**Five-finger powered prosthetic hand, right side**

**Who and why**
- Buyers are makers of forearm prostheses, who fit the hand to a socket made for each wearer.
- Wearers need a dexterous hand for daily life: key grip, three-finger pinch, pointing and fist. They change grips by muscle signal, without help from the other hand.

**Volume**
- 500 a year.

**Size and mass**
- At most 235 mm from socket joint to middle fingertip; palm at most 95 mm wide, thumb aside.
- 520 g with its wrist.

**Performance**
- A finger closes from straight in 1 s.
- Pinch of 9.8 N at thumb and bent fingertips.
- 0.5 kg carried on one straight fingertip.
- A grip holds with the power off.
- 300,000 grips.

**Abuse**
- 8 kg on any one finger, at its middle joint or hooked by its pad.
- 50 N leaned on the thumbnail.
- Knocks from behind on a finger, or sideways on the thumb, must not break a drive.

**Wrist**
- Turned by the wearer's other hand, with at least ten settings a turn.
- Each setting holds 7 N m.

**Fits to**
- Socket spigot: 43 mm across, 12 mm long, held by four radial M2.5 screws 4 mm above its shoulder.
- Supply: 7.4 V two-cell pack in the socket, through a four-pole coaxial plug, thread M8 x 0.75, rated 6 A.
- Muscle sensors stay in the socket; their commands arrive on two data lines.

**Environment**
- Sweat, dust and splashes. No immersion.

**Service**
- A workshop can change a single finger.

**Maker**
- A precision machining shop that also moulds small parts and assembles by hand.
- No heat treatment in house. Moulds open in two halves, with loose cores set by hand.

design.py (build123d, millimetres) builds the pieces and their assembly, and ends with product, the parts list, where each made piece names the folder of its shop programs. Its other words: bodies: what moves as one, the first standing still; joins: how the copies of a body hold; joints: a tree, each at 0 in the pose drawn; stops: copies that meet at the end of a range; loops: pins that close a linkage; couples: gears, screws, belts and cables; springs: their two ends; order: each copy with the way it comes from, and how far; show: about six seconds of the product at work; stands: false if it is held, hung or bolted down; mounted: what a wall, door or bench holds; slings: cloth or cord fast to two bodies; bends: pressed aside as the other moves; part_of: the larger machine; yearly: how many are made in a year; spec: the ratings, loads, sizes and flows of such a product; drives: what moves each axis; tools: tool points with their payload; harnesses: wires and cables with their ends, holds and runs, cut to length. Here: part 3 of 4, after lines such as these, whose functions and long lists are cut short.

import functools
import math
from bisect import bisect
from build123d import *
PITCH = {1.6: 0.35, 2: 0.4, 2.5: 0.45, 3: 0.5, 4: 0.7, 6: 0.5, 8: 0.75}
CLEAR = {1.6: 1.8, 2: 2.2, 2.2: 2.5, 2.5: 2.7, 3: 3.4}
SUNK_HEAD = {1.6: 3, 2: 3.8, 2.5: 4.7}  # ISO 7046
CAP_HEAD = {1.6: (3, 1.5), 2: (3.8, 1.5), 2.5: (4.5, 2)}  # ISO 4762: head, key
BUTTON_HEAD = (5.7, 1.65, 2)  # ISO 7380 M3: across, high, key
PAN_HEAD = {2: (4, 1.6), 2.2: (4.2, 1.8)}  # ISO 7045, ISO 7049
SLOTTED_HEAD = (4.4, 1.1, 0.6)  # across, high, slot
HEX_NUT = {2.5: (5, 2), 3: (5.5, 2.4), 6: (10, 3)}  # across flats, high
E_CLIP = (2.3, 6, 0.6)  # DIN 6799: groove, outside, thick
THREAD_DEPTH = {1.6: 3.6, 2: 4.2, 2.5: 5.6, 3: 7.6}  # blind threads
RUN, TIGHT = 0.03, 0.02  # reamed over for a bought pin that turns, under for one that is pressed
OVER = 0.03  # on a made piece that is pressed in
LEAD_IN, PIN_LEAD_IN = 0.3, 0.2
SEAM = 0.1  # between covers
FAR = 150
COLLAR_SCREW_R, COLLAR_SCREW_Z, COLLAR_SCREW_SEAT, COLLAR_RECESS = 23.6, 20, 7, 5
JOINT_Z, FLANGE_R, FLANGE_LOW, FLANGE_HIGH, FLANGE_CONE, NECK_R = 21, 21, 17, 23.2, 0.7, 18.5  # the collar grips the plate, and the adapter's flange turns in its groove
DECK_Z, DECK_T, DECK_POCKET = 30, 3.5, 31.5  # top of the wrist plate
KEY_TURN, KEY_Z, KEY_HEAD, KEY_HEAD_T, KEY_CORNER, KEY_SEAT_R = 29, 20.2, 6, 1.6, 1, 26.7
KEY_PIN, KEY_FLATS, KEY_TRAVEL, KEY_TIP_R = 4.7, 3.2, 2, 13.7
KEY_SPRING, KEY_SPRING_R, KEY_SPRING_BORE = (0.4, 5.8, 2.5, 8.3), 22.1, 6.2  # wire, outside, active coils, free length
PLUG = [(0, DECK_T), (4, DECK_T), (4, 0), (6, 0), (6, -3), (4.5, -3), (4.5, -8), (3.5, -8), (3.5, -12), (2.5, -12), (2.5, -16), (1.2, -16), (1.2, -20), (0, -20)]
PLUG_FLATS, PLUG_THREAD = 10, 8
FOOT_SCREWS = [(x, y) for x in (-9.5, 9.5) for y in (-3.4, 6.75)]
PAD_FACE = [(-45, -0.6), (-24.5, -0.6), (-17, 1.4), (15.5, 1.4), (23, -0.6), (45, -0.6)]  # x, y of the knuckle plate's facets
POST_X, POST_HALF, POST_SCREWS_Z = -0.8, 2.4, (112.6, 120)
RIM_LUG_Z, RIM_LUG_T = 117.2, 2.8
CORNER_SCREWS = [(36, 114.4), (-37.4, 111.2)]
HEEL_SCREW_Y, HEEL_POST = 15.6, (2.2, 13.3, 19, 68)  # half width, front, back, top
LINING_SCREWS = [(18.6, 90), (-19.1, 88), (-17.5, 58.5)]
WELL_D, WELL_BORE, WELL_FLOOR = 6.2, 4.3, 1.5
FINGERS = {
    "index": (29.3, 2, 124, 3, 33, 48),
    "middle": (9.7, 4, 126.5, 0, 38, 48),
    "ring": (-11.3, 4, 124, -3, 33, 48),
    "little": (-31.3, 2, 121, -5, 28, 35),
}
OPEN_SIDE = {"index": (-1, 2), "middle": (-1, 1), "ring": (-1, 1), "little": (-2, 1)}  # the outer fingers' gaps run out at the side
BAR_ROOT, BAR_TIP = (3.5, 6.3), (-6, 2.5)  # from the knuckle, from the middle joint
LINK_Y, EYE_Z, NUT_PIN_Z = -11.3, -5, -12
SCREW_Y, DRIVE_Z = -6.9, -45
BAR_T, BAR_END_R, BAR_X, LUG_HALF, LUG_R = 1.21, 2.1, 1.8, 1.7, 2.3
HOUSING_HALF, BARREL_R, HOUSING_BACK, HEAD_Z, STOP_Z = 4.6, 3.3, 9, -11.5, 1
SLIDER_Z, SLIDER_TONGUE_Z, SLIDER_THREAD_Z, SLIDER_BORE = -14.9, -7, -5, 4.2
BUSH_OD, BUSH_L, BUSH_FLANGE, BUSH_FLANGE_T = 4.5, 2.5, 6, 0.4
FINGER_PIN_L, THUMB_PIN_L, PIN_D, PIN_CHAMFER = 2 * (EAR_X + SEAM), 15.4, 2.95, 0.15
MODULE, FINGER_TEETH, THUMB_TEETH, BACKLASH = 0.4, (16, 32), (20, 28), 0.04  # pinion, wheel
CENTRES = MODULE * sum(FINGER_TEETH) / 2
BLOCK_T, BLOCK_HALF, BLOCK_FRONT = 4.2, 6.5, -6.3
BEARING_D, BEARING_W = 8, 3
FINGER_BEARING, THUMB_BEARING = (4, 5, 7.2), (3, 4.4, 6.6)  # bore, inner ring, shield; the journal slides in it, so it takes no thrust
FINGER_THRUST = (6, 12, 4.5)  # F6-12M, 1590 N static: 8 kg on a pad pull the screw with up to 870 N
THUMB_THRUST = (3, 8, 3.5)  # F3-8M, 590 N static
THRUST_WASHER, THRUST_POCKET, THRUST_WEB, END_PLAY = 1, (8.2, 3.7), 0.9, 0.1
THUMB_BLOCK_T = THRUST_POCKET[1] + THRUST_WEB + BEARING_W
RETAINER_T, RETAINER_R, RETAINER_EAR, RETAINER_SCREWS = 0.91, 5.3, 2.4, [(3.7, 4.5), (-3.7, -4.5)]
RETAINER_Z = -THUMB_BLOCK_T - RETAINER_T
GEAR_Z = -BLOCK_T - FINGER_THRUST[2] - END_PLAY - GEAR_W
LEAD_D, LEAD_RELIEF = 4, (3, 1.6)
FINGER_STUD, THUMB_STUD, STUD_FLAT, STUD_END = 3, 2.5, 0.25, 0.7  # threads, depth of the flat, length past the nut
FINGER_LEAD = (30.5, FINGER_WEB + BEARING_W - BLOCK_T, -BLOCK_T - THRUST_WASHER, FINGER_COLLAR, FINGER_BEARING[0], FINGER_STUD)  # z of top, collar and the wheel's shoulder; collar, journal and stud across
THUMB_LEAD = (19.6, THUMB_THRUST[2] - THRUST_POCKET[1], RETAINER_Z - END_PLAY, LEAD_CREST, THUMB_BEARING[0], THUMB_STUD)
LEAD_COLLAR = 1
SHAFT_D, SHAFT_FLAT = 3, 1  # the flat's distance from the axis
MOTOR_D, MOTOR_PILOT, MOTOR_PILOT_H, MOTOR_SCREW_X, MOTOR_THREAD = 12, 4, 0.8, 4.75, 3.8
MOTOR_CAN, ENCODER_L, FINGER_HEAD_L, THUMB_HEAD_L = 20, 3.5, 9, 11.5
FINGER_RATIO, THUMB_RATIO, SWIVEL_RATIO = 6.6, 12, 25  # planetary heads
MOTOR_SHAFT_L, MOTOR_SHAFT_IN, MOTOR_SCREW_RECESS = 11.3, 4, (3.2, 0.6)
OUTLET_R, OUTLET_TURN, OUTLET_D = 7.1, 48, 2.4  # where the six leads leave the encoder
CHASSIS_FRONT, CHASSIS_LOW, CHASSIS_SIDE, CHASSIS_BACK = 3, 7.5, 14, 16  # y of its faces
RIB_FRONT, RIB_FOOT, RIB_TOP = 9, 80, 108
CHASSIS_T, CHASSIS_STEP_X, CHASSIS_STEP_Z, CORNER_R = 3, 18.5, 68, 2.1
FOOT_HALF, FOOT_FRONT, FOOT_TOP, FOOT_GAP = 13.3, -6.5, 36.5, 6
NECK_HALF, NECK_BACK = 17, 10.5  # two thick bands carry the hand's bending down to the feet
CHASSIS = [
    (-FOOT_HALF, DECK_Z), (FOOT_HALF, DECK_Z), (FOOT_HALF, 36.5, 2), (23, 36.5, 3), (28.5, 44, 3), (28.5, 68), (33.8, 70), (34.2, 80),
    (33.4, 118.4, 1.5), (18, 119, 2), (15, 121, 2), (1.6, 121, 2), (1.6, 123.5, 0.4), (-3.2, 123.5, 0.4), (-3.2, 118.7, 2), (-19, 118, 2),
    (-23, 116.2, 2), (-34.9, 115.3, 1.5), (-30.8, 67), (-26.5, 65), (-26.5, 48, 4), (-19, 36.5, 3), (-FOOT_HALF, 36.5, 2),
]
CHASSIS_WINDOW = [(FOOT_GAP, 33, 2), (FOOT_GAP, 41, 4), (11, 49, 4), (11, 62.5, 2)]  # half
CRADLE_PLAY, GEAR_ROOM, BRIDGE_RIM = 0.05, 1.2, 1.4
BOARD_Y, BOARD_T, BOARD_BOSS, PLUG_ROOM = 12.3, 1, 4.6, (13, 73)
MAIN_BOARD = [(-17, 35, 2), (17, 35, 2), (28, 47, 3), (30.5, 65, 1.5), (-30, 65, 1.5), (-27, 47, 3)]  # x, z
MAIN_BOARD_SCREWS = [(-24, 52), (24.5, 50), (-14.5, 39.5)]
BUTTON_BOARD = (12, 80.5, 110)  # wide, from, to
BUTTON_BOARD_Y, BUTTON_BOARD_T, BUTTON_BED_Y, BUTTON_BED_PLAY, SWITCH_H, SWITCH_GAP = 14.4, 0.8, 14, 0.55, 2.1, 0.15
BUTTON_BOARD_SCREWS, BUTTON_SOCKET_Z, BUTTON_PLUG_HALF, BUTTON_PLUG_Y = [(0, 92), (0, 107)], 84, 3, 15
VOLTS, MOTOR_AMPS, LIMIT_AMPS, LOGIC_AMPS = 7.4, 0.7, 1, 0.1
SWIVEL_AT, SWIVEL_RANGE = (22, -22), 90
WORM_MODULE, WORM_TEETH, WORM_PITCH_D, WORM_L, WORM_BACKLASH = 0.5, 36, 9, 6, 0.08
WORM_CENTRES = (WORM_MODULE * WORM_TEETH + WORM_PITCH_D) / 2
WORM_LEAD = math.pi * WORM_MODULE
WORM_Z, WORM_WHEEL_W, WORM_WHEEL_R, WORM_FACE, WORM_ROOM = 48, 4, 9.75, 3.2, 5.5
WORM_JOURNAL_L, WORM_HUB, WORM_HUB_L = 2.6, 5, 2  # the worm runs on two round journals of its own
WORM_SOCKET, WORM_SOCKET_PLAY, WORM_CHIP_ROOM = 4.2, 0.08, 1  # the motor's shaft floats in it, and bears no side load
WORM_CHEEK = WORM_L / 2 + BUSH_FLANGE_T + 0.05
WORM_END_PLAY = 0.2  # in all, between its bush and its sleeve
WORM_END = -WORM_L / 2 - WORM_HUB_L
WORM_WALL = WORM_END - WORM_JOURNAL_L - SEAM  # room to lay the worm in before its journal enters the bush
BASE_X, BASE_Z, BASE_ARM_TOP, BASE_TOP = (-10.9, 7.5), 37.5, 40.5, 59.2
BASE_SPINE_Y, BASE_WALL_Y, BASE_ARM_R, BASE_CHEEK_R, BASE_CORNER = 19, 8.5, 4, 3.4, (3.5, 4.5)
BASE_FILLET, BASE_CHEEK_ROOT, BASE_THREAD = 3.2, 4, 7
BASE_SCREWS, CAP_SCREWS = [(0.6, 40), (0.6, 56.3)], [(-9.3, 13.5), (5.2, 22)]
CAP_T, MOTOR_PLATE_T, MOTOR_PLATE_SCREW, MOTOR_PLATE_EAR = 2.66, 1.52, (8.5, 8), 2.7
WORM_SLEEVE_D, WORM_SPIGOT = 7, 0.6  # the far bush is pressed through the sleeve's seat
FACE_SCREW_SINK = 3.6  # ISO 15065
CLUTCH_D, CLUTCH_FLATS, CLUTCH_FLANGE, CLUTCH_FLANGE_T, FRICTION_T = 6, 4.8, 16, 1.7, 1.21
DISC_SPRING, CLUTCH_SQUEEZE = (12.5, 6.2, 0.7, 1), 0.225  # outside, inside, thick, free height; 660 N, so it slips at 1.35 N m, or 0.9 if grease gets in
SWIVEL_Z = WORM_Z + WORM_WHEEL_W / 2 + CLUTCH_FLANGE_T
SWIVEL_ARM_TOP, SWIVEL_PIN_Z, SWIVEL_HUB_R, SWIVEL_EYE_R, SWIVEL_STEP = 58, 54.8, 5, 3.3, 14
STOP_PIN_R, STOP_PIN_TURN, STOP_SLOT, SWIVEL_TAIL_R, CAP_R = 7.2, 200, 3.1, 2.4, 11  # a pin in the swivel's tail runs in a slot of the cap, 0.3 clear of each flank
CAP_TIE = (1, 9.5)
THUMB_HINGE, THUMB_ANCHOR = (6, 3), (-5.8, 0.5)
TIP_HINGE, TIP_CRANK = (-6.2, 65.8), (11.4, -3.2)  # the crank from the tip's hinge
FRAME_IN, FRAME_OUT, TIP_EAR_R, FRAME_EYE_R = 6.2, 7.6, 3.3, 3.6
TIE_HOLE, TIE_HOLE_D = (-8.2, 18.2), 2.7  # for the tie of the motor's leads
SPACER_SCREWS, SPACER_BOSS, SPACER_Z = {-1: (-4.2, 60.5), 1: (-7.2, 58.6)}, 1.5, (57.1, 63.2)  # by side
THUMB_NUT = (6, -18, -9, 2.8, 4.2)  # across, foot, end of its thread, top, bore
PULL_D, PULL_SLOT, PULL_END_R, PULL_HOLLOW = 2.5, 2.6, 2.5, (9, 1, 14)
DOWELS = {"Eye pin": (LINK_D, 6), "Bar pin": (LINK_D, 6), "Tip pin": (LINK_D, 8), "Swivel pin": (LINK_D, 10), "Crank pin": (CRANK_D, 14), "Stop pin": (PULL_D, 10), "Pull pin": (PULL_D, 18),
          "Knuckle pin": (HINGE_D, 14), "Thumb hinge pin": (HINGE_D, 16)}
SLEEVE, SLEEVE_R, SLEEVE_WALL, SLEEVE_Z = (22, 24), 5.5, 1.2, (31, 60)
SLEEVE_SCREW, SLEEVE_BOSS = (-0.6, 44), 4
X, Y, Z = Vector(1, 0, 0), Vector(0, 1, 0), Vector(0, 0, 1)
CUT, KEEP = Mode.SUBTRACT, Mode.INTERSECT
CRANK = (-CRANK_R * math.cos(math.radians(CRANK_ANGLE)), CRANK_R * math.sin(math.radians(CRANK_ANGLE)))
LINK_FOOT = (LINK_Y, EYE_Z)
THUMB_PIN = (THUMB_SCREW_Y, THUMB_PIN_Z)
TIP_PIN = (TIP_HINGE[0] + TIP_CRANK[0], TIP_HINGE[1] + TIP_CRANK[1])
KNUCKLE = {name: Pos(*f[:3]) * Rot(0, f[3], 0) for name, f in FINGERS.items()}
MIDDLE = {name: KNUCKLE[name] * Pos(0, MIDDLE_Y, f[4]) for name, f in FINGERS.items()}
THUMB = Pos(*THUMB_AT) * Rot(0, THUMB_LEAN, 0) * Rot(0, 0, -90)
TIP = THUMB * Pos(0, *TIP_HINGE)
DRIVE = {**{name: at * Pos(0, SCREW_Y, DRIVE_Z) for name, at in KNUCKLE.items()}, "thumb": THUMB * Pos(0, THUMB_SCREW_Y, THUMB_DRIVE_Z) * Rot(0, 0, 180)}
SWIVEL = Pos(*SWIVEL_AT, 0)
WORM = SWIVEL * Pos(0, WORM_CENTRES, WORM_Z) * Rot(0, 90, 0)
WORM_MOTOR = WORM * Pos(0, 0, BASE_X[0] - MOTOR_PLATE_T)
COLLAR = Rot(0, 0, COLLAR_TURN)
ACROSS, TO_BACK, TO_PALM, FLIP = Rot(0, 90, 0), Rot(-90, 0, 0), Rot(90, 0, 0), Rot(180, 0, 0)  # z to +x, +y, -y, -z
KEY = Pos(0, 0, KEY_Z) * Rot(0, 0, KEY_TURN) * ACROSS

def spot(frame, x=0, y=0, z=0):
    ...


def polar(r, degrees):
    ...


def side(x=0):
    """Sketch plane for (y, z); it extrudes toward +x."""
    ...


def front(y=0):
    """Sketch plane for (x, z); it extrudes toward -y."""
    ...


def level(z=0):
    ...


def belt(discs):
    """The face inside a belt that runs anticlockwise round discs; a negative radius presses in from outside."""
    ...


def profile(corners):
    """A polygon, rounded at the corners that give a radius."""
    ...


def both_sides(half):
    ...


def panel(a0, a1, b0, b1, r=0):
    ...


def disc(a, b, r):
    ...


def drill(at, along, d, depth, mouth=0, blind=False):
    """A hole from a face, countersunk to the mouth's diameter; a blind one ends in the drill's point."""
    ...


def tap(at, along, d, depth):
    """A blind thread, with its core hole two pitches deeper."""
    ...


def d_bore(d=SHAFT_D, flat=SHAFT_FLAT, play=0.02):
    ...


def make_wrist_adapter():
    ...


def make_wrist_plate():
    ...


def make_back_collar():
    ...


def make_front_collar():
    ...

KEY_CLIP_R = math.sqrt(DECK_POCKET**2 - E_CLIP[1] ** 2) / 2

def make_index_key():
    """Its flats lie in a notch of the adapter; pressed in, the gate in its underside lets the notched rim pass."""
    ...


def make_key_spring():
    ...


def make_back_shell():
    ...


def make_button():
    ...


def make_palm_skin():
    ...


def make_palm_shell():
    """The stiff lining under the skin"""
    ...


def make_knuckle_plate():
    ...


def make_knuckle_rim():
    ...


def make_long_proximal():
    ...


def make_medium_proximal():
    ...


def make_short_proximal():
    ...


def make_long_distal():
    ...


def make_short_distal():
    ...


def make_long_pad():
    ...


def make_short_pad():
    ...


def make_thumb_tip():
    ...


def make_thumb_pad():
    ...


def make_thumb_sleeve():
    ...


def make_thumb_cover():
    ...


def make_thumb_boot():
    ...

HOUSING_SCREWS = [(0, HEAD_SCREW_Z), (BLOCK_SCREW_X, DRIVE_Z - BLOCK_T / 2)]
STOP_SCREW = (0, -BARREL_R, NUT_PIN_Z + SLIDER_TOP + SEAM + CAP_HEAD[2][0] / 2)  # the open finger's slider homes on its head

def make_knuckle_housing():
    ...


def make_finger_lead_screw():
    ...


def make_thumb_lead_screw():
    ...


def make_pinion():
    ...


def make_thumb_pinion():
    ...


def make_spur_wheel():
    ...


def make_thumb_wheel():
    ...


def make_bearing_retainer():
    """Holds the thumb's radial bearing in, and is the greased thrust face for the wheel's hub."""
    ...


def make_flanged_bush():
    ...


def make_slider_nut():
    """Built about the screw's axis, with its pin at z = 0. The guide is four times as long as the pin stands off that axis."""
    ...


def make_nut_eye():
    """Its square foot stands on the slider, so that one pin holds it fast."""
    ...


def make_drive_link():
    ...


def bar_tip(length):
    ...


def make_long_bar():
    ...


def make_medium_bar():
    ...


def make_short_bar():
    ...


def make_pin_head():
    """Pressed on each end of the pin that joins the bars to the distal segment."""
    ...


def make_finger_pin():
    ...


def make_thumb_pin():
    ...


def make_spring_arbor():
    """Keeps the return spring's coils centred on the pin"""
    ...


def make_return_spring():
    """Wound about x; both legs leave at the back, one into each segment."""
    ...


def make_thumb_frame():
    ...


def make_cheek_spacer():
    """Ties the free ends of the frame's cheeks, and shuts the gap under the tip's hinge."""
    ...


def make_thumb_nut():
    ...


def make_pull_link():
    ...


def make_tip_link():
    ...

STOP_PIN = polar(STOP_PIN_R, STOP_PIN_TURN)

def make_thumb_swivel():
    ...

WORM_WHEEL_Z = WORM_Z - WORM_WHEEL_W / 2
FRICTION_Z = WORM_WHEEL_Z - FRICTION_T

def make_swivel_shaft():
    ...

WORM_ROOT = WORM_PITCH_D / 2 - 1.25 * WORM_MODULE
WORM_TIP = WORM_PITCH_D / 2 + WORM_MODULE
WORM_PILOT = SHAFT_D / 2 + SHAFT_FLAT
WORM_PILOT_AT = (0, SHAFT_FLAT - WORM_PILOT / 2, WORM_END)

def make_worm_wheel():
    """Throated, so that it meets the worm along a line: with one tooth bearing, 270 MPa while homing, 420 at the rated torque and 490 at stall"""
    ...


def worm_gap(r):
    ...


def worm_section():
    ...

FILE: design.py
def make_worm():
    """Single start, right-handed"""
    outer = WORM_TIP + SEAM
    section = Plane.XZ * profile([(WORM_ROOT, -worm_gap(WORM_ROOT) / 2), (outer, -worm_gap(outer) / 2), (outer, worm_gap(outer) / 2), (WORM_ROOT, worm_gap(WORM_ROOT) / 2)])
    groove = Solid.sweep(section, Wire([Edge.make_helix(WORM_LEAD, WORM_LEAD, WORM_PITCH_D / 2)]), is_frenet=True)
    turns = math.ceil(WORM_L / 2 / WORM_LEAD + 0.5)
    with BuildPart() as worm:
        revolve(Rot(0, 0, 40) * (Plane.XZ * profile(worm_section())), Axis.Z)
        for k in range(-turns, turns):
            add(Pos(0, 0, k * WORM_LEAD) * groove, mode=CUT)
        extrude(level(WORM_END) * d_bore(play=WORM_SOCKET_PLAY), WORM_SOCKET, mode=CUT)
        drill(WORM_PILOT_AT, Z, WORM_PILOT, WORM_SOCKET + WORM_CHIP_ROOM, blind=True)
        drill((0, 0, WORM_END), Z, 2 * SHAFT_FLAT, WORM_HUB_L, SHAFT_D + 2 * LEAD_IN)
    return worm.part


def worm_sleeve_section():
    r, spigot, bore, clear = (WORM_SLEEVE_D + OVER) / 2, MOTOR_PILOT / 2, (WORM_HUB + RUN) / 2, SHAFT_D / 2 + SEAM
    end, floor = WORM_CHEEK - BUSH_FLANGE_T - WORM_L - WORM_END_PLAY - BASE_X[0], WORM_END - 0.5 - BASE_X[0]
    return [(bore, end), (r - PIN_CHAMFER, end), (r, end - LEAD_IN), (r, 0), (spigot, 0), (spigot, PIN_CHAMFER - WORM_SPIGOT), (spigot - PIN_CHAMFER, -WORM_SPIGOT), (clear, -WORM_SPIGOT),
            (clear, floor), (bore, floor)]


def make_worm_sleeve():
    """The worm's near bearing; its spigot centres the motor plate"""
    with BuildPart() as sleeve:
        with BuildSketch(Plane.XZ):
            Polygon(*worm_sleeve_section(), align=None)
        revolve(axis=Axis.Z)
    return sleeve.part


def friction_disc_outline():
    with BuildSketch() as hole:
        Circle((CLUTCH_D + SEAM) / 2)
        Rectangle(FAR, CLUTCH_FLATS + RUN, mode=KEEP)
    return disc(0, 0, CLUTCH_FLANGE / 2).cut(hole.sketch).face()


def make_friction_disc():
    """Keyed on the shaft's flats, so that both faces of the wheel carry torque"""
    with BuildPart() as washer:
        extrude(friction_disc_outline(), FRICTION_T)
    return washer.part


BASE_BACK = CHASSIS_FRONT - SWIVEL_AT[1]


def make_thumb_base():
    """Carries the swivel's shaft, the worm and its motor"""
    x0, x1 = BASE_X
    arm = belt([(0, 0, BASE_ARM_R), (BASE_ARM_R, BASE_SPINE_Y, 0), (x0, BASE_SPINE_Y, 0), (x0, BASE_WALL_Y, 0)])
    spine = profile([(x0, BASE_Z), (x1 - BASE_CORNER[0], BASE_Z), (x1, BASE_Z + BASE_CORNER[1]), (x1, BASE_TOP), (x0, BASE_TOP)])
    wall = profile([(x0, BASE_WALL_Y), (WORM_WALL, BASE_WALL_Y), (WORM_WALL, BASE_SPINE_Y, BASE_FILLET), (0, BASE_SPINE_Y), (0, BASE_BACK), (x0, BASE_BACK)])
    with BuildPart() as base:
        extrude(front(BASE_BACK) * spine, BASE_BACK - BASE_SPINE_Y)
        extrude(level(BASE_Z) * arm, BASE_ARM_TOP - BASE_Z)
        extrude(level(BASE_Z) * wall, BASE_TOP - BASE_Z)
        extrude(side(WORM_CHEEK) * belt([(WORM_CENTRES, WORM_Z, BASE_CHEEK_R), (BASE_SPINE_Y, WORM_Z - BASE_CHEEK_ROOT, 0), (BASE_SPINE_Y, WORM_Z + BASE_CHEEK_ROOT, 0)]), x1 - WORM_CHEEK)
        extrude(front(BASE_BACK) * panel(WORM_WALL, WORM_CHEEK, WORM_Z - WORM_ROOM, WORM_Z + WORM_ROOM, 1.3), BASE_BACK - BASE_SPINE_Y + BASE_FILLET, mode=CUT)
        drill((0, 0, BASE_ARM_TOP), -Z, BUSH_OD, BASE_ARM_TOP - BASE_Z, BUSH_OD + 2 * LEAD_IN)
        for x, d in ((x0, WORM_SLEEVE_D), (WORM_CHEEK, BUSH_OD)):
            drill((x, WORM_CENTRES, WORM_Z), X, d, -x0, d + 2 * LEAD_IN)
        for way in (-1, 1):
            tap((x0, WORM_CENTRES + MOTOR_PLATE_SCREW[0], WORM_Z + way * MOTOR_PLATE_SCREW[1]), X, 2, THREAD_DEPTH[2])
        for x, y in CAP_SCREWS:
            tap((x, y, BASE_TOP), -Z, 2, THREAD_DEPTH[2])
        for x, z in BASE_SCREWS:
            tap((x, BASE_BACK, z), -Y, 2.5, BASE_THREAD)
    return base.part


def cap_outline():
    """The slot's ends are the swivel's stops."""
    (ax, ay), (bx, by) = CAP_SCREWS
    short, rim = math.degrees((STOP_SLOT - PULL_D) / 2 / STOP_PIN_R), CAP_R - STOP_PIN_R
    with BuildSketch() as outline:
        add(belt([(0, 0, BASE_ARM_R), (bx, by, MOTOR_PLATE_EAR), (ax, ay, MOTOR_PLATE_EAR), (-STOP_PIN_R, 0, rim), (*STOP_PIN, rim)]))
        SlotArc(Edge.make_circle(STOP_PIN_R, start_angle=STOP_PIN_TURN - SWIVEL_RANGE + short, end_angle=STOP_PIN_TURN - short), STOP_SLOT, mode=CUT)
    return outline.sketch.face()


def make_swivel_cap():
    with BuildPart() as cap:
        extrude(cap_outline(), CAP_T)
        drill((0, 0, 0), Z, BUSH_OD, CAP_T, BUSH_OD + 2 * LEAD_IN)
        for x, y in CAP_SCREWS:
            drill((x, y, CAP_T), -Z, CLEAR[2], CAP_T, SUNK_HEAD[2])
        drill((*CAP_TIE, CAP_T), -Z, TIE_HOLE_D, CAP_T)
    return cap.part


MOTOR_PLATE_HOLES = [(way * MOTOR_PLATE_SCREW[1], MOTOR_PLATE_SCREW[0]) for way in (1, -1)]


def motor_plate_outline():
    return belt([*[(x, y, MOTOR_PLATE_EAR) for x, y in MOTOR_PLATE_HOLES], (-MOTOR_SCREW_X, 0, BASE_CHEEK_R), (MOTOR_SCREW_X, 0, BASE_CHEEK_R)])


def make_motor_plate():
    with BuildPart() as plate:
        extrude(motor_plate_outline(), MOTOR_PLATE_T)
        Hole((MOTOR_PILOT + RUN) / 2)
        with Locations(*MOTOR_PLATE_HOLES):
            Hole(CLEAR[2] / 2)
        for x in (-MOTOR_SCREW_X, MOTOR_SCREW_X):
            drill((x, 0, MOTOR_PLATE_T), -Z, CLEAR[1.6], MOTOR_PLATE_T, FACE_SCREW_SINK)
    return plate.part

# ---- Chassis and boards
def make_chassis():
    with BuildPart() as chassis:
        extrude(front(CHASSIS_BACK) * profile(CHASSIS), CHASSIS_BACK - CHASSIS_FRONT)
        extrude(front(CHASSIS_FRONT) * panel(-FOOT_HALF, FOOT_HALF, DECK_Z, FOOT_TOP), CHASSIS_FRONT - FOOT_FRONT)
        extrude(front(CHASSIS_FRONT) * panel(-FOOT_GAP, FOOT_GAP, 0, FAR), FAR, mode=CUT)
        extrude(front() * profile(both_sides(CHASSIS_WINDOW)), FAR, both=True, mode=CUT)
        for way in (-1, 1):  # the back follows the arch of the knuckles
            extrude(front(CHASSIS_SIDE) * panel(*sorted((way * CHASSIS_STEP_X, way * FAR)), 0, FAR), -FAR, mode=CUT)
            extrude(front(CHASSIS_LOW) * panel(*sorted((way * NECK_HALF, way * FAR)), 0, CHASSIS_STEP_Z, BASE_FILLET), -FAR, mode=CUT)
        for y, z in ((NECK_BACK, CHASSIS_STEP_Z), PLUG_ROOM):  # room for the board, and for its plugs
            extrude(front(y) * panel(-FAR, FAR, 0, z), -FAR, mode=CUT)
        with BuildSketch(front(RIB_FRONT)):
            add(panel(-FAR, FAR, RIB_FOOT, FAR))
            add(panel(FINGERS["ring"][0], FINGERS["middle"][0], RIB_TOP, FAR), mode=CUT)  # the post under the knuckle plate
            with Locations(*LINING_SCREWS):
                Circle(BOARD_BOSS / 2, mode=CUT)
        extrude(amount=FAR, mode=CUT)
        half = BUTTON_BOARD[0] / 2 + BUTTON_BED_PLAY  # the button board's bed ends below the ties that join the ribs' heads
        for y, top in ((BUTTON_BOARD_Y, BUTTON_BOARD[2] + BUTTON_BED_PLAY), (BUTTON_BED_Y, BUTTON_BOARD_SCREWS[1][1] - BOARD_BOSS / 2 - SEAM)):
            extrude(front(y) * panel(-half, half, BUTTON_BOARD[1] - BUTTON_BED_PLAY, top, CORNER_R), -FAR, mode=CUT)
        extrude(front(BUTTON_PLUG_Y) * panel(-BUTTON_PLUG_HALF, BUTTON_PLUG_HALF, 0, BUTTON_SOCKET_Z), -FAR, mode=CUT)
        for y, floor, screws in ((BOARD_Y, CHASSIS_LOW, MAIN_BOARD_SCREWS), (BUTTON_BOARD_Y, BUTTON_BED_Y, BUTTON_BOARD_SCREWS)):
            with BuildSketch(front(y)):
                with Locations(*screws):
                    Circle(BOARD_BOSS / 2)
            extrude(amount=y - floor)
            for x, z in screws:
                tap((x, y, z), -Y, 2, THREAD_DEPTH[2])
        for name, at in KNUCKLE.items():  # a cradle for each finger, with windows for its motor and its gears
            wide, narrow = [(BLOCK_HALF + CRADLE_PLAY) * way for way in OPEN_SIDE[name]], HOUSING_HALF + CRADLE_PLAY
            extrude(at * (front(HOUSING_BACK) * panel(*wide, DRIVE_Z + GEAR_Z - GEAR_ROOM, HEAD_Z + GEAR_ROOM, CORNER_R)), FAR, mode=CUT)
            extrude(at * (front(HOUSING_BACK) * panel(-narrow, narrow, HEAD_Z, FAR)), FAR, mode=CUT)
            for low, high in ((DRIVE_Z + BRIDGE_RIM, HEAD_Z + SEAM), (DRIVE_Z + GEAR_Z - GEAR_ROOM, DRIVE_Z - BLOCK_T - BRIDGE_RIM)):
                extrude(at * (front(HOUSING_BACK) * panel(*wide, low, high, CORNER_R)), -FAR, mode=CUT)
            for x, z in HOUSING_SCREWS:
                drill(spot(at, x, HOUSING_BACK + CHASSIS_T, z), -Y, CLEAR[2], CHASSIS_T, SUNK_HEAD[2])
        extrude(front(CHASSIS_FRONT + RIM_LUG_T) * panel(-FAR, FAR, RIM_LUG_Z - LEAD_IN, FAR), FAR, mode=CUT)
        for x, z in (*LINING_SCREWS, (POST_X, POST_SCREWS_Z[0])):
            tap((x, CHASSIS_FRONT, z), Y, 2, CHASSIS_LOW - CHASSIS_FRONT)
        tap((POST_X, CHASSIS_FRONT + RIM_LUG_T, POST_SCREWS_Z[1]), Y, 2, THREAD_DEPTH[2])
        for x, y in FOOT_SCREWS:
            tap((x, y, DECK_Z), Z, 3, THREAD_DEPTH[3])
        for x, z in BASE_SCREWS:
            drill((SWIVEL_AT[0] + x, CHASSIS_LOW, z), -Y, CLEAR[2.5], CHASSIS_LOW, SUNK_HEAD[2.5])
    return chassis.part


def motor_leads(name):
    net = name.upper()
    return [(f"{net}_M1", "red", MOTOR_AMPS), (f"{net}_M2", "black", MOTOR_AMPS), ("+3V3", "blue", 0.01), ("GND", "green", 0.01), (f"{net}_A", "yellow", 0.01), (f"{net}_B", "white", 0.01)]


def make_board(outline, screws, thickness):
    """Seen from the back of the hand: the board's x is the hand's -x, its y the hand's z."""
    with BuildPart() as board:
        extrude(profile([(-c[0], *c[1:]) for c in reversed(outline)]), thickness)
        with Locations(*[(-x, z) for x, z in screws]):
            Hole(CLEAR[2] / 2)
    return board.part


BUTTON_BOARD_OUTLINE = both_sides([(BUTTON_BOARD[0] / 2, z, 1) for z in BUTTON_BOARD[1:]])


def make_main_board():
    return make_board(MAIN_BOARD, MAIN_BOARD_SCREWS, BOARD_T)


def make_button_board():
    return make_board(BUTTON_BOARD_OUTLINE, BUTTON_BOARD_SCREWS, BUTTON_BOARD_T)


# ---- Bought parts
def make_gearmotor(head):
    """Planetary head, coreless motor and encoder, behind the seat at z = 0."""
    back = -head - MOTOR_CAN - ENCODER_L
    with BuildPart() as motor:
        extrude(disc(0, 0, MOTOR_D / 2), back)
        chamfer(motor.edges().filter_by(GeomType.CIRCLE), LEAD_IN)
        for z in (-head, -head - MOTOR_CAN):
            with BuildSketch(level(z)):
                Circle(MOTOR_D)
                Circle(MOTOR_D / 2 - LEAD_IN, mode=CUT)
            extrude(amount=LEAD_IN, mode=CUT)
        extrude(disc(0, 0, MOTOR_PILOT / 2), MOTOR_PILOT_H)
        extrude(level(back) * belt([(*polar(MOTOR_D / 3, OUTLET_TURN), OUTLET_D / 2), (*polar(OUTLET_R, OUTLET_TURN), OUTLET_D / 2)]), ENCODER_L)
        drill(Z * MOTOR_PILOT_H, -Z, SHAFT_D + 0.06, MOTOR_PILOT_H + MOTOR_SHAFT_IN)
        for x in (-MOTOR_SCREW_X, MOTOR_SCREW_X):
            drill((x, 0, 0), -Z, 1.6, MOTOR_THREAD)
    return motor.part


def make_motor_shaft(length):
    with BuildPart() as shaft:
        extrude(level(SEAM / 2 - MOTOR_SHAFT_IN) * disc(0, 0, SHAFT_D / 2), 2 * MOTOR_SHAFT_IN)
        extrude(d_bore(play=0), length)
        chamfer(shaft.edges().group_by(Axis.Z)[-1], LEAD_IN)
    return shaft.part


def make_bearing_inner(bore, inner, _):
    with BuildPart() as ring:
        extrude(disc(0, 0, inner / 2), BEARING_W)
        Hole(bore / 2)
    return ring.part


def make_bearing_outer(_, inner, shield):
    with BuildPart() as ring:
        extrude(disc(0, 0, BEARING_D / 2), BEARING_W)
        Hole(inner / 2 + RUN)
        drill((0, 0, 0), Z, shield, LEAD_IN)
        drill((0, 0, BEARING_W), -Z, shield, LEAD_IN)
    return ring.part


def make_thrust_seat_ring(bore, outside, _):
    """The thrust bearing's standing washer."""
    with BuildPart() as ring:
        extrude(disc(0, 0, outside / 2), THRUST_WASHER)
        Hole(bore / 2 + SEAM)
    return ring.part


def make_thrust_shaft_ring(bore, outside, high):
    """Its caged balls and its turning washer."""
    with BuildPart() as ring:
        extrude(level(high) * disc(0, 0, outside / 2 - SEAM), -THRUST_WASHER)
        extrude(level(THRUST_WASHER) * disc(0, 0, outside / 2 - LEAD_IN), high - 2 * THRUST_WASHER)
        Hole(bore / 2)
    return ring.part


def shank(d, length):
    return [(0, -length), (0.38 * d, -length), (d / 2, 0.12 * d - length)]


def cross_recess(z, d):
    for turn in (0, 90):
        extrude(Rot(0, 0, turn) * (side() * profile([(-0.2 * d, z - 0.45 * d), (0.2 * d, z - 0.45 * d), (0.55 * d, z), (-0.55 * d, z)])), 0.11 * d, both=True, mode=CUT)


def make_sunk_screw(d, length):
    head = SUNK_HEAD[d] / 2
    with BuildPart() as screw:
        with BuildSketch(Plane.XZ):
            Polygon(*shank(d, length), (d / 2, d / 2 - head), (head, 0), (0, 0), align=None)
        revolve(axis=Axis.Z)
        cross_recess(0, d)
    return screw.part


def make_pan_screw(d, length):
    across, high = PAN_HEAD[d]
    tip = shank(d, length) if d in PITCH else [(0, -length), (0.1 * d, -length), (d / 2, 0.8 * d - length)]
    with BuildPart() as screw:
        revolve(Plane.XZ * profile([*tip, (d / 2, 0), (across / 2, 0), (across / 2, high, high / 2), (0, high)]), Axis.Z)
        cross_recess(high, d)
    return screw.part


def make_slotted_screw(d, length):
    across, high, slot = SLOTTED_HEAD
    with BuildPart() as screw:
        revolve(Plane.XZ * profile([*shank(d, length), (d / 2, 0), (across / 2, 0), (across / 2, high, high / 2), (0, high)]), Axis.Z)
        with Locations((0, 0, high)):
            Box(slot, across, high, mode=CUT)
    return screw.part


def make_cap_screw(d, length):
    across, key = CAP_HEAD[d]
    with BuildPart() as screw:
        revolve(Plane.XZ * profile([*shank(d, length), (d / 2, 0), (across / 2, 0), (across / 2, d, d / 10), (0, d)]), Axis.Z)
        with BuildSketch(level(d)):
            RegularPolygon(key / 2, 6, major_radius=False)
        extrude(amount=-0.55 * d, mode=CUT)
    return screw.part


def make_button_screw(d, length):
    across, high, key = BUTTON_HEAD
    with BuildPart() as screw:
        revolve(Plane.XZ * profile([*shank(d, length), (d / 2, 0), (across / 2, 0), (across / 2, high, 0.9 * high), (0, high)]), Axis.Z)
        with BuildSketch(level(high)):
            RegularPolygon(key / 2, 6, major_radius=False)
        extrude(amount=-0.35 * d, mode=CUT)
    return screw.part


def make_e_clip():
    """Open toward -x."""
    groove, outside, thick = E_CLIP
    with BuildPart() as clip:
        extrude(disc(0, 0, outside / 2), thick)
        Hole(groove / 2)
        extrude(profile([(0, -0.3 * groove), (0, 0.3 * groove), (-outside, 0.4 * outside), (-outside, -0.4 * outside)]), thick, mode=CUT)
    return clip.part


def make_hex_nut(d):
    flats, high = HEX_NUT[d]
    with BuildPart() as nut:
        with BuildSketch():
            RegularPolygon(flats / 2, 6, major_radius=False)
        extrude(amount=high)
        Hole(d / 2)
    return nut.part


def make_dowel(d, length):
    with BuildPart() as pin:
        Cylinder(d / 2, length)
        chamfer(pin.edges().filter_by(GeomType.CIRCLE), d / 10)
    return pin.part


def make_disc_spring():
    outside, inside, thick, high = DISC_SPRING
    with BuildPart() as spring:
        with BuildSketch(Plane.XZ):
            Polygon((outside / 2, 0), (outside / 2, thick), (inside / 2, high), (inside / 2, high - thick), align=None)
        revolve(axis=Axis.Z)
    return spring.part


def make_wrist_plug():
    with BuildPart() as plug:
        with BuildSketch(Plane.XZ):
            Polygon(*reversed(PLUG), align=None)
        revolve(axis=Axis.Z)
        with BuildSketch():
            RegularPolygon(PLUG_FLATS / 2, 6, major_radius=False)
        extrude(amount=FAR, both=True, mode=KEEP)
    return plug.part


# ---- Placing
def pinned(frame, at):
    """A pin across a limb, at (y, z)."""
    return frame * Pos(0, *at) * ACROSS


def outward(frame, at, x):
    """z points away from the limb's middle plane."""
    return frame * Pos(x, *at) * Rot(0, math.copysign(90, x), 0)


def linking(frame, a, b):
    """z runs from a to b."""
    return frame * Pos(0, *a) * Rot(math.degrees(math.atan2(a[0] - b[0], b[1] - a[1])), 0, 0)


def bar_pair(frame, a, b, inner, facing=1):
    return [linking(frame, a, b) * Location(Plane((x - facing * BAR_T / 2, 0, 0), x_dir=Z, z_dir=X * facing)) for x in (inner + BAR_T / 2, -inner - BAR_T / 2)]


def board_frame(y):
    return Location(Plane((0, y, 0), x_dir=-X, z_dir=Y))


PINION_TURN, THUMB_PINION_TURN = (Rot(0, 0, 180 / pinion) for pinion, _ in (FINGER_TEETH, THUMB_TEETH))
WORM_TURN, HEAD_DOWN = Rot(0, 0, -90), Rot(0, 180, 0)

if __name__ == "__main__":
    housing, slider, eye, link, bush = make_knuckle_housing(), make_slider_nut(), make_nut_eye(), make_drive_link(), make_flanged_bush()
    lead_screw, pinion, wheel, pin_head = make_finger_lead_screw(), make_pinion(), make_spur_wheel(), make_pin_head()
    proximal, distal, pad, finger_pin, thumb_pin, spring = make_medium_proximal(), make_long_distal(), make_long_pad(), make_finger_pin(), make_thumb_pin(), make_return_spring()
    long_bar, medium_bar, short_bar, pull_link = make_long_bar(), make_medium_bar(), make_short_bar(), make_pull_link()
    inner_ring, outer_ring, arbor = make_bearing_inner(*FINGER_BEARING), make_bearing_outer(*FINGER_BEARING), make_spring_arbor()
    seat_ring, shaft_ring = make_thrust_seat_ring(*FINGER_THRUST), make_thrust_shaft_ring(*FINGER_THRUST)
    motor, shaft, sunk_screw, pan_screw, cap_screw, button_screw, slotted_screw, dowel, hex_nut = map(
        functools.cache, (make_gearmotor, make_motor_shaft, make_sunk_screw, make_pan_screw, make_cap_screw, make_button_screw, make_slotted_screw, make_dowel, make_hex_nut))
    knuckles, middles, drives = list(KNUCKLE.values()), list(MIDDLE.values()), list(DRIVE.values())
    bars = {name: bar_pair(KNUCKLE[name], BAR_ROOT, bar_tip(f[4]), BAR_X) for name, f in FINGERS.items()}
    radials, thumb_radial = [at * Pos(0, 0, -BLOCK_T) for at in drives[:4]], drives[4] * Pos(0, 0, -THUMB_BLOCK_T)
    thrusts, thumb_thrust = [at * FLIP for at in radials], drives[4] * Pos(0, 0, -THRUST_POCKET[1])  # a grip pulls the fingers' screws and pushes the thumb's
    assembly = Compound(children=[
        Location() * make_wrist_adapter(),  # Wrist adapter-1
        Location() * make_wrist_plate(),  # Wrist plate-1
        COLLAR * make_front_collar(),  # Front collar-1
        COLLAR * make_back_collar(),  # Back collar-1
        *[COLLAR * Pos(x, COLLAR_SCREW_SEAT, COLLAR_SCREW_Z) * TO_BACK * cap_screw(2.5, 12) for x in (-COLLAR_SCREW_R, COLLAR_SCREW_R)],  # Collar screw
        KEY * make_index_key(),  # Index key-1
        KEY * Pos(0, 0, KEY_SPRING_R) * make_key_spring(),  # Key spring-1
        KEY * Pos(0, 0, KEY_CLIP_R - E_CLIP[2]) * make_e_clip(),  # Key clip-1
        Pos(0, 0, DECK_Z - DECK_T) * make_wrist_plug(),  # Wrist plug-1
        *[Pos(x, y, DECK_Z - DECK_T) * FLIP * button_screw(3, 10) for x, y in FOOT_SCREWS],  # Foot screw
        Location() * make_chassis(),  # Chassis-1
        Location() * make_knuckle_plate(),  # Knuckle plate-1
        Location() * make_knuckle_rim(),  # Knuckle rim-1
        Pos(POST_X, PAD_FACE[2][1], POST_SCREWS_Z[0]) * TO_PALM * sunk_screw(2, 5),  # Plate screw-1
        Pos(POST_X, PAD_FACE[2][1], POST_SCREWS_Z[1]) * TO_PALM * sunk_screw(2, 8),  # Rim screw-1
        Location() * make_palm_shell(),  # Palm shell-1
        *[Pos(x, CHASSIS_FRONT - WELL_FLOOR, z) * TO_PALM * cap_screw(2, 5) for x, z in LINING_SCREWS],  # Palm screw
        Location() * make_palm_skin(),  # Palm skin-1
        Location() * make_back_shell(),  # Back shell-1
        *[Pos(x, PAD_FACE[0][1], z) * TO_PALM * sunk_screw(1.6, 6) for x, z in CORNER_SCREWS],  # Corner screw
        Pos(0, HEEL_SCREW_Y, DECK_Z - DECK_T) * FLIP * pan_screw(2.2, 9.5),  # Heel screw-1
        Location() * make_button(),  # Button-1
        board_frame(BOARD_Y) * make_main_board(),  # Main board-1
        board_frame(BUTTON_BOARD_Y) * make_button_board(),  # Button board-1
        *[Pos(x, BOARD_Y + BOARD_T, z) * TO_BACK * pan_screw(2, 4) for x, z in MAIN_BOARD_SCREWS],  # Board screw
        *[Pos(x, BUTTON_BOARD_Y + BUTTON_BOARD_T, z) * TO_BACK * pan_screw(2, 4) for x, z in BUTTON_BOARD_SCREWS],  # Board screw
        *[at * housing for at in knuckles],  # Knuckle housing
        *[at * Pos(x, HOUSING_BACK + CHASSIS_T, z) * TO_BACK * sunk_screw(2, 6) for at in knuckles for x, z in HOUSING_SCREWS],  # Housing screw
        *[at * Pos(*STOP_SCREW) * TO_PALM * cap_screw(2, 4) for at in knuckles],  # Stop screw
        *[outward(at, (0, 0), x) * bush for at in knuckles for x in (HOUSING_HALF, -HOUSING_HALF)],  # Flanged bush
        *[at * Pos(0, CENTRES, 0) * HEAD_DOWN * motor(FINGER_HEAD_L) for at in drives[:4]],  # Finger motor
        *[at * Pos(0, CENTRES, 0) * PINION_TURN * HEAD_DOWN * shaft(MOTOR_SHAFT_L) for at in drives[:4]],  # Finger motor shaft
        *[at * Pos(x, CENTRES, -BLOCK_T) * FLIP * cap_screw(1.6, 6) for at in drives[:4] for x in (MOTOR_SCREW_X, -MOTOR_SCREW_X)],  # Motor screw
        *[at * Pos(0, CENTRES, GEAR_Z) * PINION_TURN * pinion for at in drives[:4]],  # Pinion
        *[at * Pos(0, 0, GEAR_Z) * wheel for at in drives[:4]],  # Spur wheel
        *[at * Pos(0, 0, GEAR_Z) * FLIP * hex_nut(FINGER_STUD) for at in drives[:4]],  # Wheel nut
        *[at * inner_ring for at in radials],  # Bearing inner ring
        *[at * outer_ring for at in radials],  # Bearing outer ring
        *[at * seat_ring for at in thrusts],  # Thrust seat ring
        *[at * shaft_ring for at in thrusts],  # Thrust shaft ring
        *[at * lead_screw for at in drives[:4]],  # Finger lead screw
        *[at * Pos(0, SCREW_Y, NUT_PIN_Z) * slider for at in knuckles],  # Slider nut
        *[at * Pos(0, LINK_Y, NUT_PIN_Z) * eye for at in knuckles],  # Nut eye
        *[pinned(at, (LINK_Y, z)) * dowel(*DOWELS["Eye pin"]) for at in knuckles for z in (NUT_PIN_Z, EYE_Z)],  # Eye pin
        *[linking(at, LINK_FOOT, CRANK) * link for at in knuckles],  # Drive link
        *[pinned(at, CRANK) * dowel(*DOWELS["Crank pin"]) for at in knuckles],  # Crank pin
        *[pinned(at, (0, 0)) * dowel(*DOWELS["Knuckle pin"]) for at in knuckles],  # Knuckle pin
        *[KNUCKLE[name] * proximal for name in ("index", "ring")],  # Medium proximal
        KNUCKLE["middle"] * make_long_proximal(),  # Long proximal-1
        KNUCKLE["little"] * make_short_proximal(),  # Short proximal-1
        *[at * medium_bar for at in bars["index"] + bars["ring"]],  # Medium bar
        *[at * long_bar for at in bars["middle"]],  # Long bar
        *[at * short_bar for at in bars["little"]],  # Short bar
        *[pinned(at, BAR_ROOT) * dowel(*DOWELS["Bar pin"]) for at in knuckles],  # Bar pin
        *[pinned(at, BAR_TIP) * dowel(*DOWELS["Tip pin"]) for at in middles],  # Tip pin
        *[outward(at, BAR_TIP, way * (BAR_X + BAR_T)) * pin_head for at in middles for way in (1, -1)],  # Pin head
        *[at * distal for at in middles[:3]],  # Long distal
        *[at * pad for at in middles[:3]],  # Long pad
        MIDDLE["little"] * make_short_distal(),  # Short distal-1
        MIDDLE["little"] * make_short_pad(),  # Short pad-1
        *[at * spring for at in middles],  # Return spring
        *[at * ACROSS * arbor for at in middles],  # Spring arbor
        *[at * ACROSS * finger_pin for at in middles],  # Finger pin
        *[outward(at, (0, 0), way * FINGER_PIN_L / 2) * slotted_screw(1.6, 3) for at in middles for way in (1, -1)],  # Finger pin screw
        SWIVEL * make_thumb_base(),  # Thumb base-1
        *[Pos(SWIVEL_AT[0] + x, CHASSIS_LOW, z) * TO_BACK * sunk_screw(2.5, 10) for x, z in BASE_SCREWS],  # Base screw
        SWIVEL * Pos(0, 0, BASE_ARM_TOP) * bush,  # Flanged bush-9
        SWIVEL * Pos(0, 0, BASE_TOP) * FLIP * bush,  # Flanged bush-10
        WORM * Pos(0, 0, WORM_CHEEK) * FLIP * bush,  # Flanged bush-11
        WORM * Pos(0, 0, BASE_X[0]) * make_worm_sleeve(),  # Worm sleeve-1
        WORM * WORM_TURN * make_worm(),  # Worm-1
        WORM_MOTOR * motor(THUMB_HEAD_L),  # Swivel motor-1
        WORM_MOTOR * WORM_TURN * shaft(MOTOR_SHAFT_L),  # Swivel motor shaft-1
        WORM_MOTOR * make_motor_plate(),  # Motor plate-1
        *[WORM_MOTOR * Pos(x, 0, MOTOR_PLATE_T - (FACE_SCREW_SINK - SUNK_HEAD[1.6]) / 2) * sunk_screw(1.6, 4) for x in (MOTOR_SCREW_X, -MOTOR_SCREW_X)],  # Face screw
        *[WORM_MOTOR * Pos(x, y, 0) * FLIP * cap_screw(2, 5) for x, y in MOTOR_PLATE_HOLES],  # Motor plate screw
        SWIVEL * make_swivel_shaft(),  # Swivel shaft-1
        SWIVEL * Pos(0, 0, FRICTION_Z) * make_friction_disc(),  # Friction disc-1
        SWIVEL * Pos(0, 0, WORM_WHEEL_Z) * make_worm_wheel(),  # Worm wheel-1
        SWIVEL * Pos(0, 0, FRICTION_Z + CLUTCH_SQUEEZE) * FLIP * make_disc_spring(),  # Disc spring-1
        SWIVEL * Pos(0, 0, FRICTION_Z - DISC_SPRING[3] + CLUTCH_SQUEEZE) * FLIP * hex_nut(CLUTCH_D),  # Clutch nut-1
        SWIVEL * make_thumb_swivel(),  # Thumb swivel-1
        SWIVEL * Pos(0, 0, SWIVEL_PIN_Z) * TO_BACK * dowel(*DOWELS["Swivel pin"]),  # Swivel pin-1
        SWIVEL * Pos(*STOP_PIN, SWIVEL_Z + DOWELS["Stop pin"][1] / 2) * dowel(*DOWELS["Stop pin"]),  # Stop pin-1
        SWIVEL * Pos(0, 0, BASE_TOP) * make_swivel_cap(),  # Swivel cap-1
        *[SWIVEL * Pos(x, y, BASE_TOP + CAP_T) * sunk_screw(2, 6) for x, y in CAP_SCREWS],  # Cap screw
        THUMB * make_thumb_frame(),  # Thumb frame-1
        pinned(THUMB, THUMB_HINGE) * dowel(*DOWELS["Thumb hinge pin"]),  # Thumb hinge pin-1
        drives[4] * Pos(0, CENTRES, 0) * HEAD_DOWN * motor(THUMB_HEAD_L),  # Thumb motor-1
        drives[4] * Pos(0, CENTRES, 0) * THUMB_PINION_TURN * HEAD_DOWN * shaft(MOTOR_SHAFT_L),  # Thumb motor shaft-1
        *[drives[4] * Pos(x, CENTRES, MOTOR_SCREW_RECESS[1] - THUMB_BLOCK_T) * FLIP * cap_screw(1.6, 10) for x in (MOTOR_SCREW_X, -MOTOR_SCREW_X)],  # Thumb motor screw
        drives[4] * Pos(0, CENTRES, GEAR_Z) * THUMB_PINION_TURN * make_thumb_pinion(),  # Thumb pinion-1
        drives[4] * Pos(0, 0, GEAR_Z) * make_thumb_wheel(),  # Thumb wheel-1
        drives[4] * Pos(0, 0, GEAR_Z) * FLIP * hex_nut(THUMB_STUD),  # Thumb wheel nut-1
        thumb_radial * make_bearing_inner(*THUMB_BEARING),  # Thumb bearing inner ring-1
        thumb_radial * make_bearing_outer(*THUMB_BEARING),  # Thumb bearing outer ring-1
        thumb_thrust * make_thrust_seat_ring(*THUMB_THRUST),  # Thumb thrust seat ring-1
        thumb_thrust * make_thrust_shaft_ring(*THUMB_THRUST),  # Thumb thrust shaft ring-1
        drives[4] * Pos(0, 0, RETAINER_Z) * make_bearing_retainer(),  # Bearing retainer-1
        *[drives[4] * Pos(x, y, RETAINER_Z) * FLIP * sunk_screw(1.6, 4) for x, y in RETAINER_SCREWS],  # Retainer screw
        drives[4] * make_thumb_lead_screw(),  # Thumb lead screw-1
        THUMB * Pos(0, *THUMB_PIN) * make_thumb_nut(),  # Thumb nut-1
        *[at * pull_link for at in bar_pair(THUMB, THUMB_ANCHOR, THUMB_PIN, FRAME_OUT + SEAM, -1)],  # Pull link
        *[pinned(THUMB, at) * dowel(*DOWELS["Pull pin"]) for at in (THUMB_ANCHOR, THUMB_PIN)],  # Pull pin
        linking(THUMB, THUMB_PIN, TIP_PIN) * make_tip_link(),  # Tip link-1
        THUMB * make_cheek_spacer(),  # Cheek spacer-1
        *[outward(THUMB, at, way * FRAME_OUT) * sunk_screw(1.6, 4) for way, at in SPACER_SCREWS.items()],  # Spacer screw
        TIP * make_thumb_tip(),  # Thumb tip-1
        TIP * make_thumb_pad(),  # Thumb pad-1
        *[THUMB * Pos(0, *at) * ACROSS * thumb_pin for at in (TIP_HINGE, TIP_PIN)],  # Thumb pin
        *[outward(THUMB, at, way * THUMB_PIN_L / 2) * slotted_screw(1.6, 3) for at in (TIP_HINGE, TIP_PIN) for way in (1, -1)],  # Thumb pin screw
        THUMB * make_thumb_sleeve(),  # Thumb sleeve-1
        *[outward(THUMB, SLEEVE_SCREW, way * SLEEVE[0] / 2) * sunk_screw(2, 4) for way in (1, -1)],  # Sleeve screw
        Location() * make_thumb_cover(),  # Thumb cover-1
        Location() * make_thumb_boot(),  # Thumb boot-1
    ])


# ---- The product
SATIN, OLIVE = "satin nickel", "#858f69 rubber"


def made(name, material, finish, **more):
    return {name: {"folder": name.lower().replace(" ", "_"), "material": material, "finish": finish, **more}}


def thread(male, d, start, end, pitch=None):
    return {"male": male, "d": d, "pitch": pitch or PITCH[d], "from": list(start), "to": list(end)}


def sunk_screws(d, length, *names, pitch=None):
    kind = "thread-forming countersunk screw " if pitch else "countersunk screw DIN 965 M"
    return {name: {"bought": f"{kind}{d}x{length}, cross recess, stainless", "material": "stainless steel 304", "finish": "stainless steel",
                   "threads": [thread(True, d, (0, 0, (d - SUNK_HEAD[d]) / 2), (0, 0, -length), pitch)]} for name in names}


def gearmotor(name, ratio, shaft_length, grams):
    unit = f"coreless planetary gear motor 12 mm, 7.4 V, 20000 rpm, 3.5 mN m per A, {MOTOR_AMPS} A, {ratio}:1, encoder, shaft 3 x {shaft_length}"
    holes = [thread(False, 1.6, (x, 0, 0), (x, 0, -MOTOR_THREAD)) for x in (-MOTOR_SCREW_X, MOTOR_SCREW_X)]
    return {name: {"bought": unit, "material": "steel", "finish": "zinc steel", "grams": grams, "threads": holes},
            f"{name} shaft": {"bought": unit, "material": "steel", "finish": "steel", "grams": 1}}


def bearing(name, unit, **rings):
    return {f"{name} {ring} ring": {"bought": unit, "material": "bearing steel 100Cr6", "finish": "steel", "grams": grams} for ring, grams in rings.items()}


def lead_threads(top, collar, *_):
    return [thread(True, LEAD_D, (0, 0, top), (0, 0, collar + LEAD_COLLAR + LEAD_RELIEF[1]))]


PIECES = {
    **{k: v for name in ("Wrist adapter", "Front collar", "Back collar") for k, v in made(name, "aluminium 6061-T6", SATIN).items()},
    **made("Wrist plate", "aluminium 6061-T6", "aluminium"),  # hard anodised, so that the plated adapter turns on it without galling
    **{k: v for name in ("Knuckle plate", "Knuckle rim", "Long proximal", "Medium proximal", "Short proximal", "Long distal", "Short distal", "Thumb tip") for k, v in made(name, "aluminium A356-T6", SATIN).items()},
    **{k: v for name in ("Knuckle housing", "Nut eye", "Drive link", "Thumb base", "Thumb swivel", "Thumb frame", "Tip link") for k, v in made(name, "aluminium 7075-T6", "aluminium").items()},
    **{k: v for name in ("Palm skin", "Long pad", "Short pad", "Thumb pad", "Thumb cover", "Thumb boot") for k, v in made(name, "silicone", OLIVE).items()},
    **{k: v for name in ("Long bar", "Medium bar", "Short bar") for k, v in made(name, "stainless spring steel 301", "stainless steel").items()},  # 8 kg on a pad make 420 MPa
    **{k: v for name in ("Pull link", "Bearing retainer", "Motor plate", "Friction disc") for k, v in made(name, "stainless steel 304", "stainless steel").items()},
    **{k: v for name in ("Index key", "Pin head", "Finger pin", "Thumb pin", "Pinion", "Thumb pinion", "Worm", "Swivel shaft") for k, v in made(name, "stainless steel 303", "stainless steel").items()},

    **made("Chassis", "aluminium 7075-T6", "aluminium"),  # 270 MPa at most with 8 kg on a fingertip
    **made("Cheek spacer", "aluminium 6061-T6", "aluminium"),
    **made("Swivel cap", "aluminium 6061-T6", "aluminium"),
    **made("Thumb sleeve", "aluminium 6063-T6", SATIN),
    **made("Palm shell", "PA12", "#d8d8d2 plastic"),
    **made("Back shell", "PC-ABS", "#f6f6f4 plastic"),
    **made("Button", "silicone", "#566447 rubber"),
    **made("Main board", "FR4", "green plastic"),
    **made("Button board", "FR4", "green plastic"),
    **made("Flanged bush", "phosphor bronze", "bronze"),
    **made("Worm wheel", "phosphor bronze", "bronze"),
    **made("Worm sleeve", "phosphor bronze", "bronze"),
    **made("Spur wheel", "brass C360", "brass"),
    **made("Thumb wheel", "brass C360", "brass"),
    **made("Spring arbor", "acetal (POM)", "black plastic"),
    **made("Key spring", "stainless steel 304", "stainless steel"),
    **made("Return spring", "stainless steel 17-7PH", "stainless steel", flexible=True),  # age-hardened after winding
    **made("Finger lead screw", "stainless steel 17-4PH", "dark grey PTFE", threads=lead_threads(*FINGER_LEAD)),  # from bar aged to H1025: the link pulls beside its axis, and it shares that bending with the rails
    **made("Thumb lead screw", "stainless steel 303", "dark grey PTFE", threads=lead_threads(*THUMB_LEAD)),
    **made("Slider nut", "brass C360", "brass", threads=[thread(False, LEAD_D, (0, 0, SLIDER_Z), (0, 0, SLIDER_THREAD_Z))]),
    **made("Thumb nut", "brass C360", "brass", threads=[thread(False, LEAD_D, (0, 0, THUMB_NUT[1]), (0, 0, THUMB_NUT[2]))]),
    **gearmotor("Finger motor", FINGER_RATIO, MOTOR_SHAFT_L, 15),
    **gearmotor("Thumb motor", THUMB_RATIO, MOTOR_SHAFT_L, 17),
    **gearmotor("Swivel motor", SWIVEL_RATIO, MOTOR_SHAFT_L, 17),
    **bearing("Bearing", "ball bearing MR84ZZ 4 x 8 x 3", inner=0.2, outer=0.36),
    **bearing("Thumb bearing", "ball bearing MR83ZZ 3 x 8 x 3", inner=0.2, outer=0.45),
    **bearing("Thrust", "thrust ball bearing F6-12M 6 x 12 x 4.5", seat=0.8, shaft=1.4),
    **bearing("Thumb thrust", "thrust ball bearing F3-8M 3 x 8 x 3.5", seat=0.3, shaft=0.55),
    "Wrist plug": {"bought": "coaxial wrist plug, 4 poles, 12 V 6 A, with leads", "material": "brass", "finish": "brass", "grams": 6, "threads": [thread(True, PLUG_THREAD, (0, 0, 0), (0, 0, DECK_T))]},
    "Disc spring": {"bought": "disc spring DIN 2093 A, 12.5 x 6.2 x 0.7, 660 N", "material": "spring steel 51CrV4", "finish": "phosphated, dark grey", "grams": 0.5, "flexible": True},
    **{name: {"bought": "slotted large pan head screw M1.6x3, head 4.4, stainless", "material": "stainless steel 304", "finish": "stainless steel", "threads": [thread(True, 1.6, (0, 0, 0), (0, 0, -3))]}
       for name in ("Finger pin screw", "Thumb pin screw")},
    **sunk_screws(1.6, 4, "Retainer screw", "Face screw", "Spacer screw"),
    **sunk_screws(1.6, 6, "Corner screw", pitch=-0.64),
    **sunk_screws(2, 4, "Sleeve screw"),
    **sunk_screws(2, 5, "Plate screw"),
    **sunk_screws(2, 6, "Housing screw", "Cap screw"),
    **sunk_screws(2, 8, "Rim screw"),
    **sunk_screws(2.5, 10, "Base screw"),
    **{name: {"bought": size, "finish": "stainless steel"} for name, size in {
        "Collar screw": "ISO4762 M2.5x12", "Foot screw": "ISO7380 M3x10", "Palm screw": "ISO4762 M2x5", "Motor plate screw": "ISO4762 M2x5", "Stop screw": "ISO4762 M2x4",
        "Motor screw": "ISO4762 M1.6x6", "Thumb motor screw": "ISO4762 M1.6x10", "Key clip": "DIN6799 2.3",
        "Board screw": "ISO7045 M2x4", "Heel screw": "TAPPING 2.2x9.5", "Wheel nut": "ISO4032 M3", "Thumb wheel nut": "ISO4032 M2.5", "Clutch nut": "ISO4035 M6x0.5"}.items()},
    **{name: {"bought": f"hardened stainless dowel pin {d} m6 x {length}, ISO 8734 C1", "material": "stainless steel 420", "finish": "stainless steel"} for name, (d, length) in DOWELS.items()},
}


def copies(name, *numbers):
    return [f"{name}-{n}" for n in numbers]


def pair(name, n=1):
    return copies(name, 2 * n - 1, 2 * n)


def point(frame, x=0, y=0, z=0):
    return [round(c, 4) for c in spot(frame, x, y, z)]


def way(frame, x=0, y=0, z=0):
    return [round(c, 6) for c in spot(frame, x, y, z) - frame.position]


def hinge(name, on, moves, frame, at=(0, 0), axis=(1, 0, 0), **more):
    return {"name": name, "type": "hinge", "on": on, "moves": moves, "at": point(frame, 0, *at), "axis": way(frame, *axis), **more}


def stop(joint, at, *between):
    return {"joint": joint, "at": at, "between": list(between)}


def pin_loop(first, second, frame, at):
    return {"between": [first, second], "at": point(frame, 0, *at), "axis": way(frame, 1)}


def put(what, *moves, frame=Location(), **more):
    """A step of the assembly; the moves lead from the piece's place outward."""
    step = {"put": [what] if isinstance(what, str) else what, **more}
    if len(moves) == 1:
        return {**step, "from": way(frame, *Vector(moves[0]).normalized()), "travel": round(Vector(moves[0]).length, 1)}
    return {**step, "path": [way(frame, *move) for move in moves]} if moves else step


def each_side(name, n, frame):
    return [put(copy, X * out, frame=frame) for copy, out in zip(pair(name, n), (15, -15))]


IN_PALM = {
    1: ("Chassis", "Wrist plate", "Front collar", "Back collar", "Key spring", "Wrist plug", "Knuckle plate", "Knuckle rim", "Plate screw", "Rim screw", "Palm shell", "Palm skin", "Back shell", "Heel screw",
        "Button", "Main board", "Button board", "Thumb base", "Worm sleeve", "Swivel motor", "Motor plate", "Swivel cap", "Thumb boot"),
    2: ("Collar screw", "Corner screw", "Base screw", "Face screw", "Motor plate screw", "Cap screw"),
    3: ("Palm screw",),
    4: ("Foot screw", "Knuckle housing", "Stop screw", "Finger motor", "Bearing outer ring", "Thrust seat ring"),
    5: ("Board screw",),
    8: ("Housing screw", "Motor screw"),
    11: ("Flanged bush",),
}
BODIES = {"adapter": ["Wrist adapter-1"], "palm": [f"{name}-{n + 1}" for count, names in IN_PALM.items() for name in names for n in range(count)], "index key": ["Index key-1", "Key clip-1"]}
JOINTS = [
    hinge("wrist", "adapter", "palm", Location(), (0, JOINT_Z), Z, after={"index key": KEY_TRAVEL}, holds_by=["Index key-1", "Wrist adapter-1"]),  # turned with the other hand
    hinge("index key", "palm", "index key", KEY, (0, NECK_R), -Z, type="slide", range=[0, KEY_TRAVEL]),
]
STOPS = [stop("index key", 0, "Key clip-1", "Wrist plate-1"), stop("index key", KEY_TRAVEL, "Index key-1", "Back collar-1")]
SPRINGS = [{"copy": "Key spring-1", "from": ["palm", point(KEY, z=KEY_SPRING_R)], "to": ["index key", point(KEY, z=KEY_SEAT_R)]}]
LOOPS, COUPLES, DRIVES, TOOLS, GROUPS = [], [], [], [], []
JOINS = [
    ["Front collar-1", "Wrist plate-1", "clamp"], ["Back collar-1", "Wrist plate-1", "clamp"],
    ["Thumb boot-1", "Palm skin-1", "glue"], ["Thumb boot-1", "Thumb cover-1", "glue"],  # RTV silicone makes one glove of the three
    ["Palm skin-1", "Palm shell-1", "snap"],  # by its studs
    *[[bush, "Thumb base-1", "press"] for bush in (*copies("Flanged bush", 9, 11), "Worm sleeve-1")], ["Flanged bush-10", "Swivel cap-1", "press"],
    ["Swivel pin-1", "Thumb swivel-1", "press"], ["Stop pin-1", "Thumb swivel-1", "press"], ["Thumb hinge pin-1", "Thumb frame-1", "press"],
    *[[pin, link, "press"] for pin in pair("Pull pin") for link in pair("Pull link")],
    ["Clutch nut-1", "Swivel shaft-1", "glue"],  # threadlocker keeps the clutch's setting
    ["Thumb pad-1", "Thumb tip-1", "overmould"],
    *[[screw, f"Thumb pin-{n}", "glue"] for n in (1, 2) for screw in pair("Thumb pin screw", n)],  # threadlocker
    ["Thumb cover-1", "Thumb sleeve-1", "press"],  # the silicone is stretched over the sleeve
]
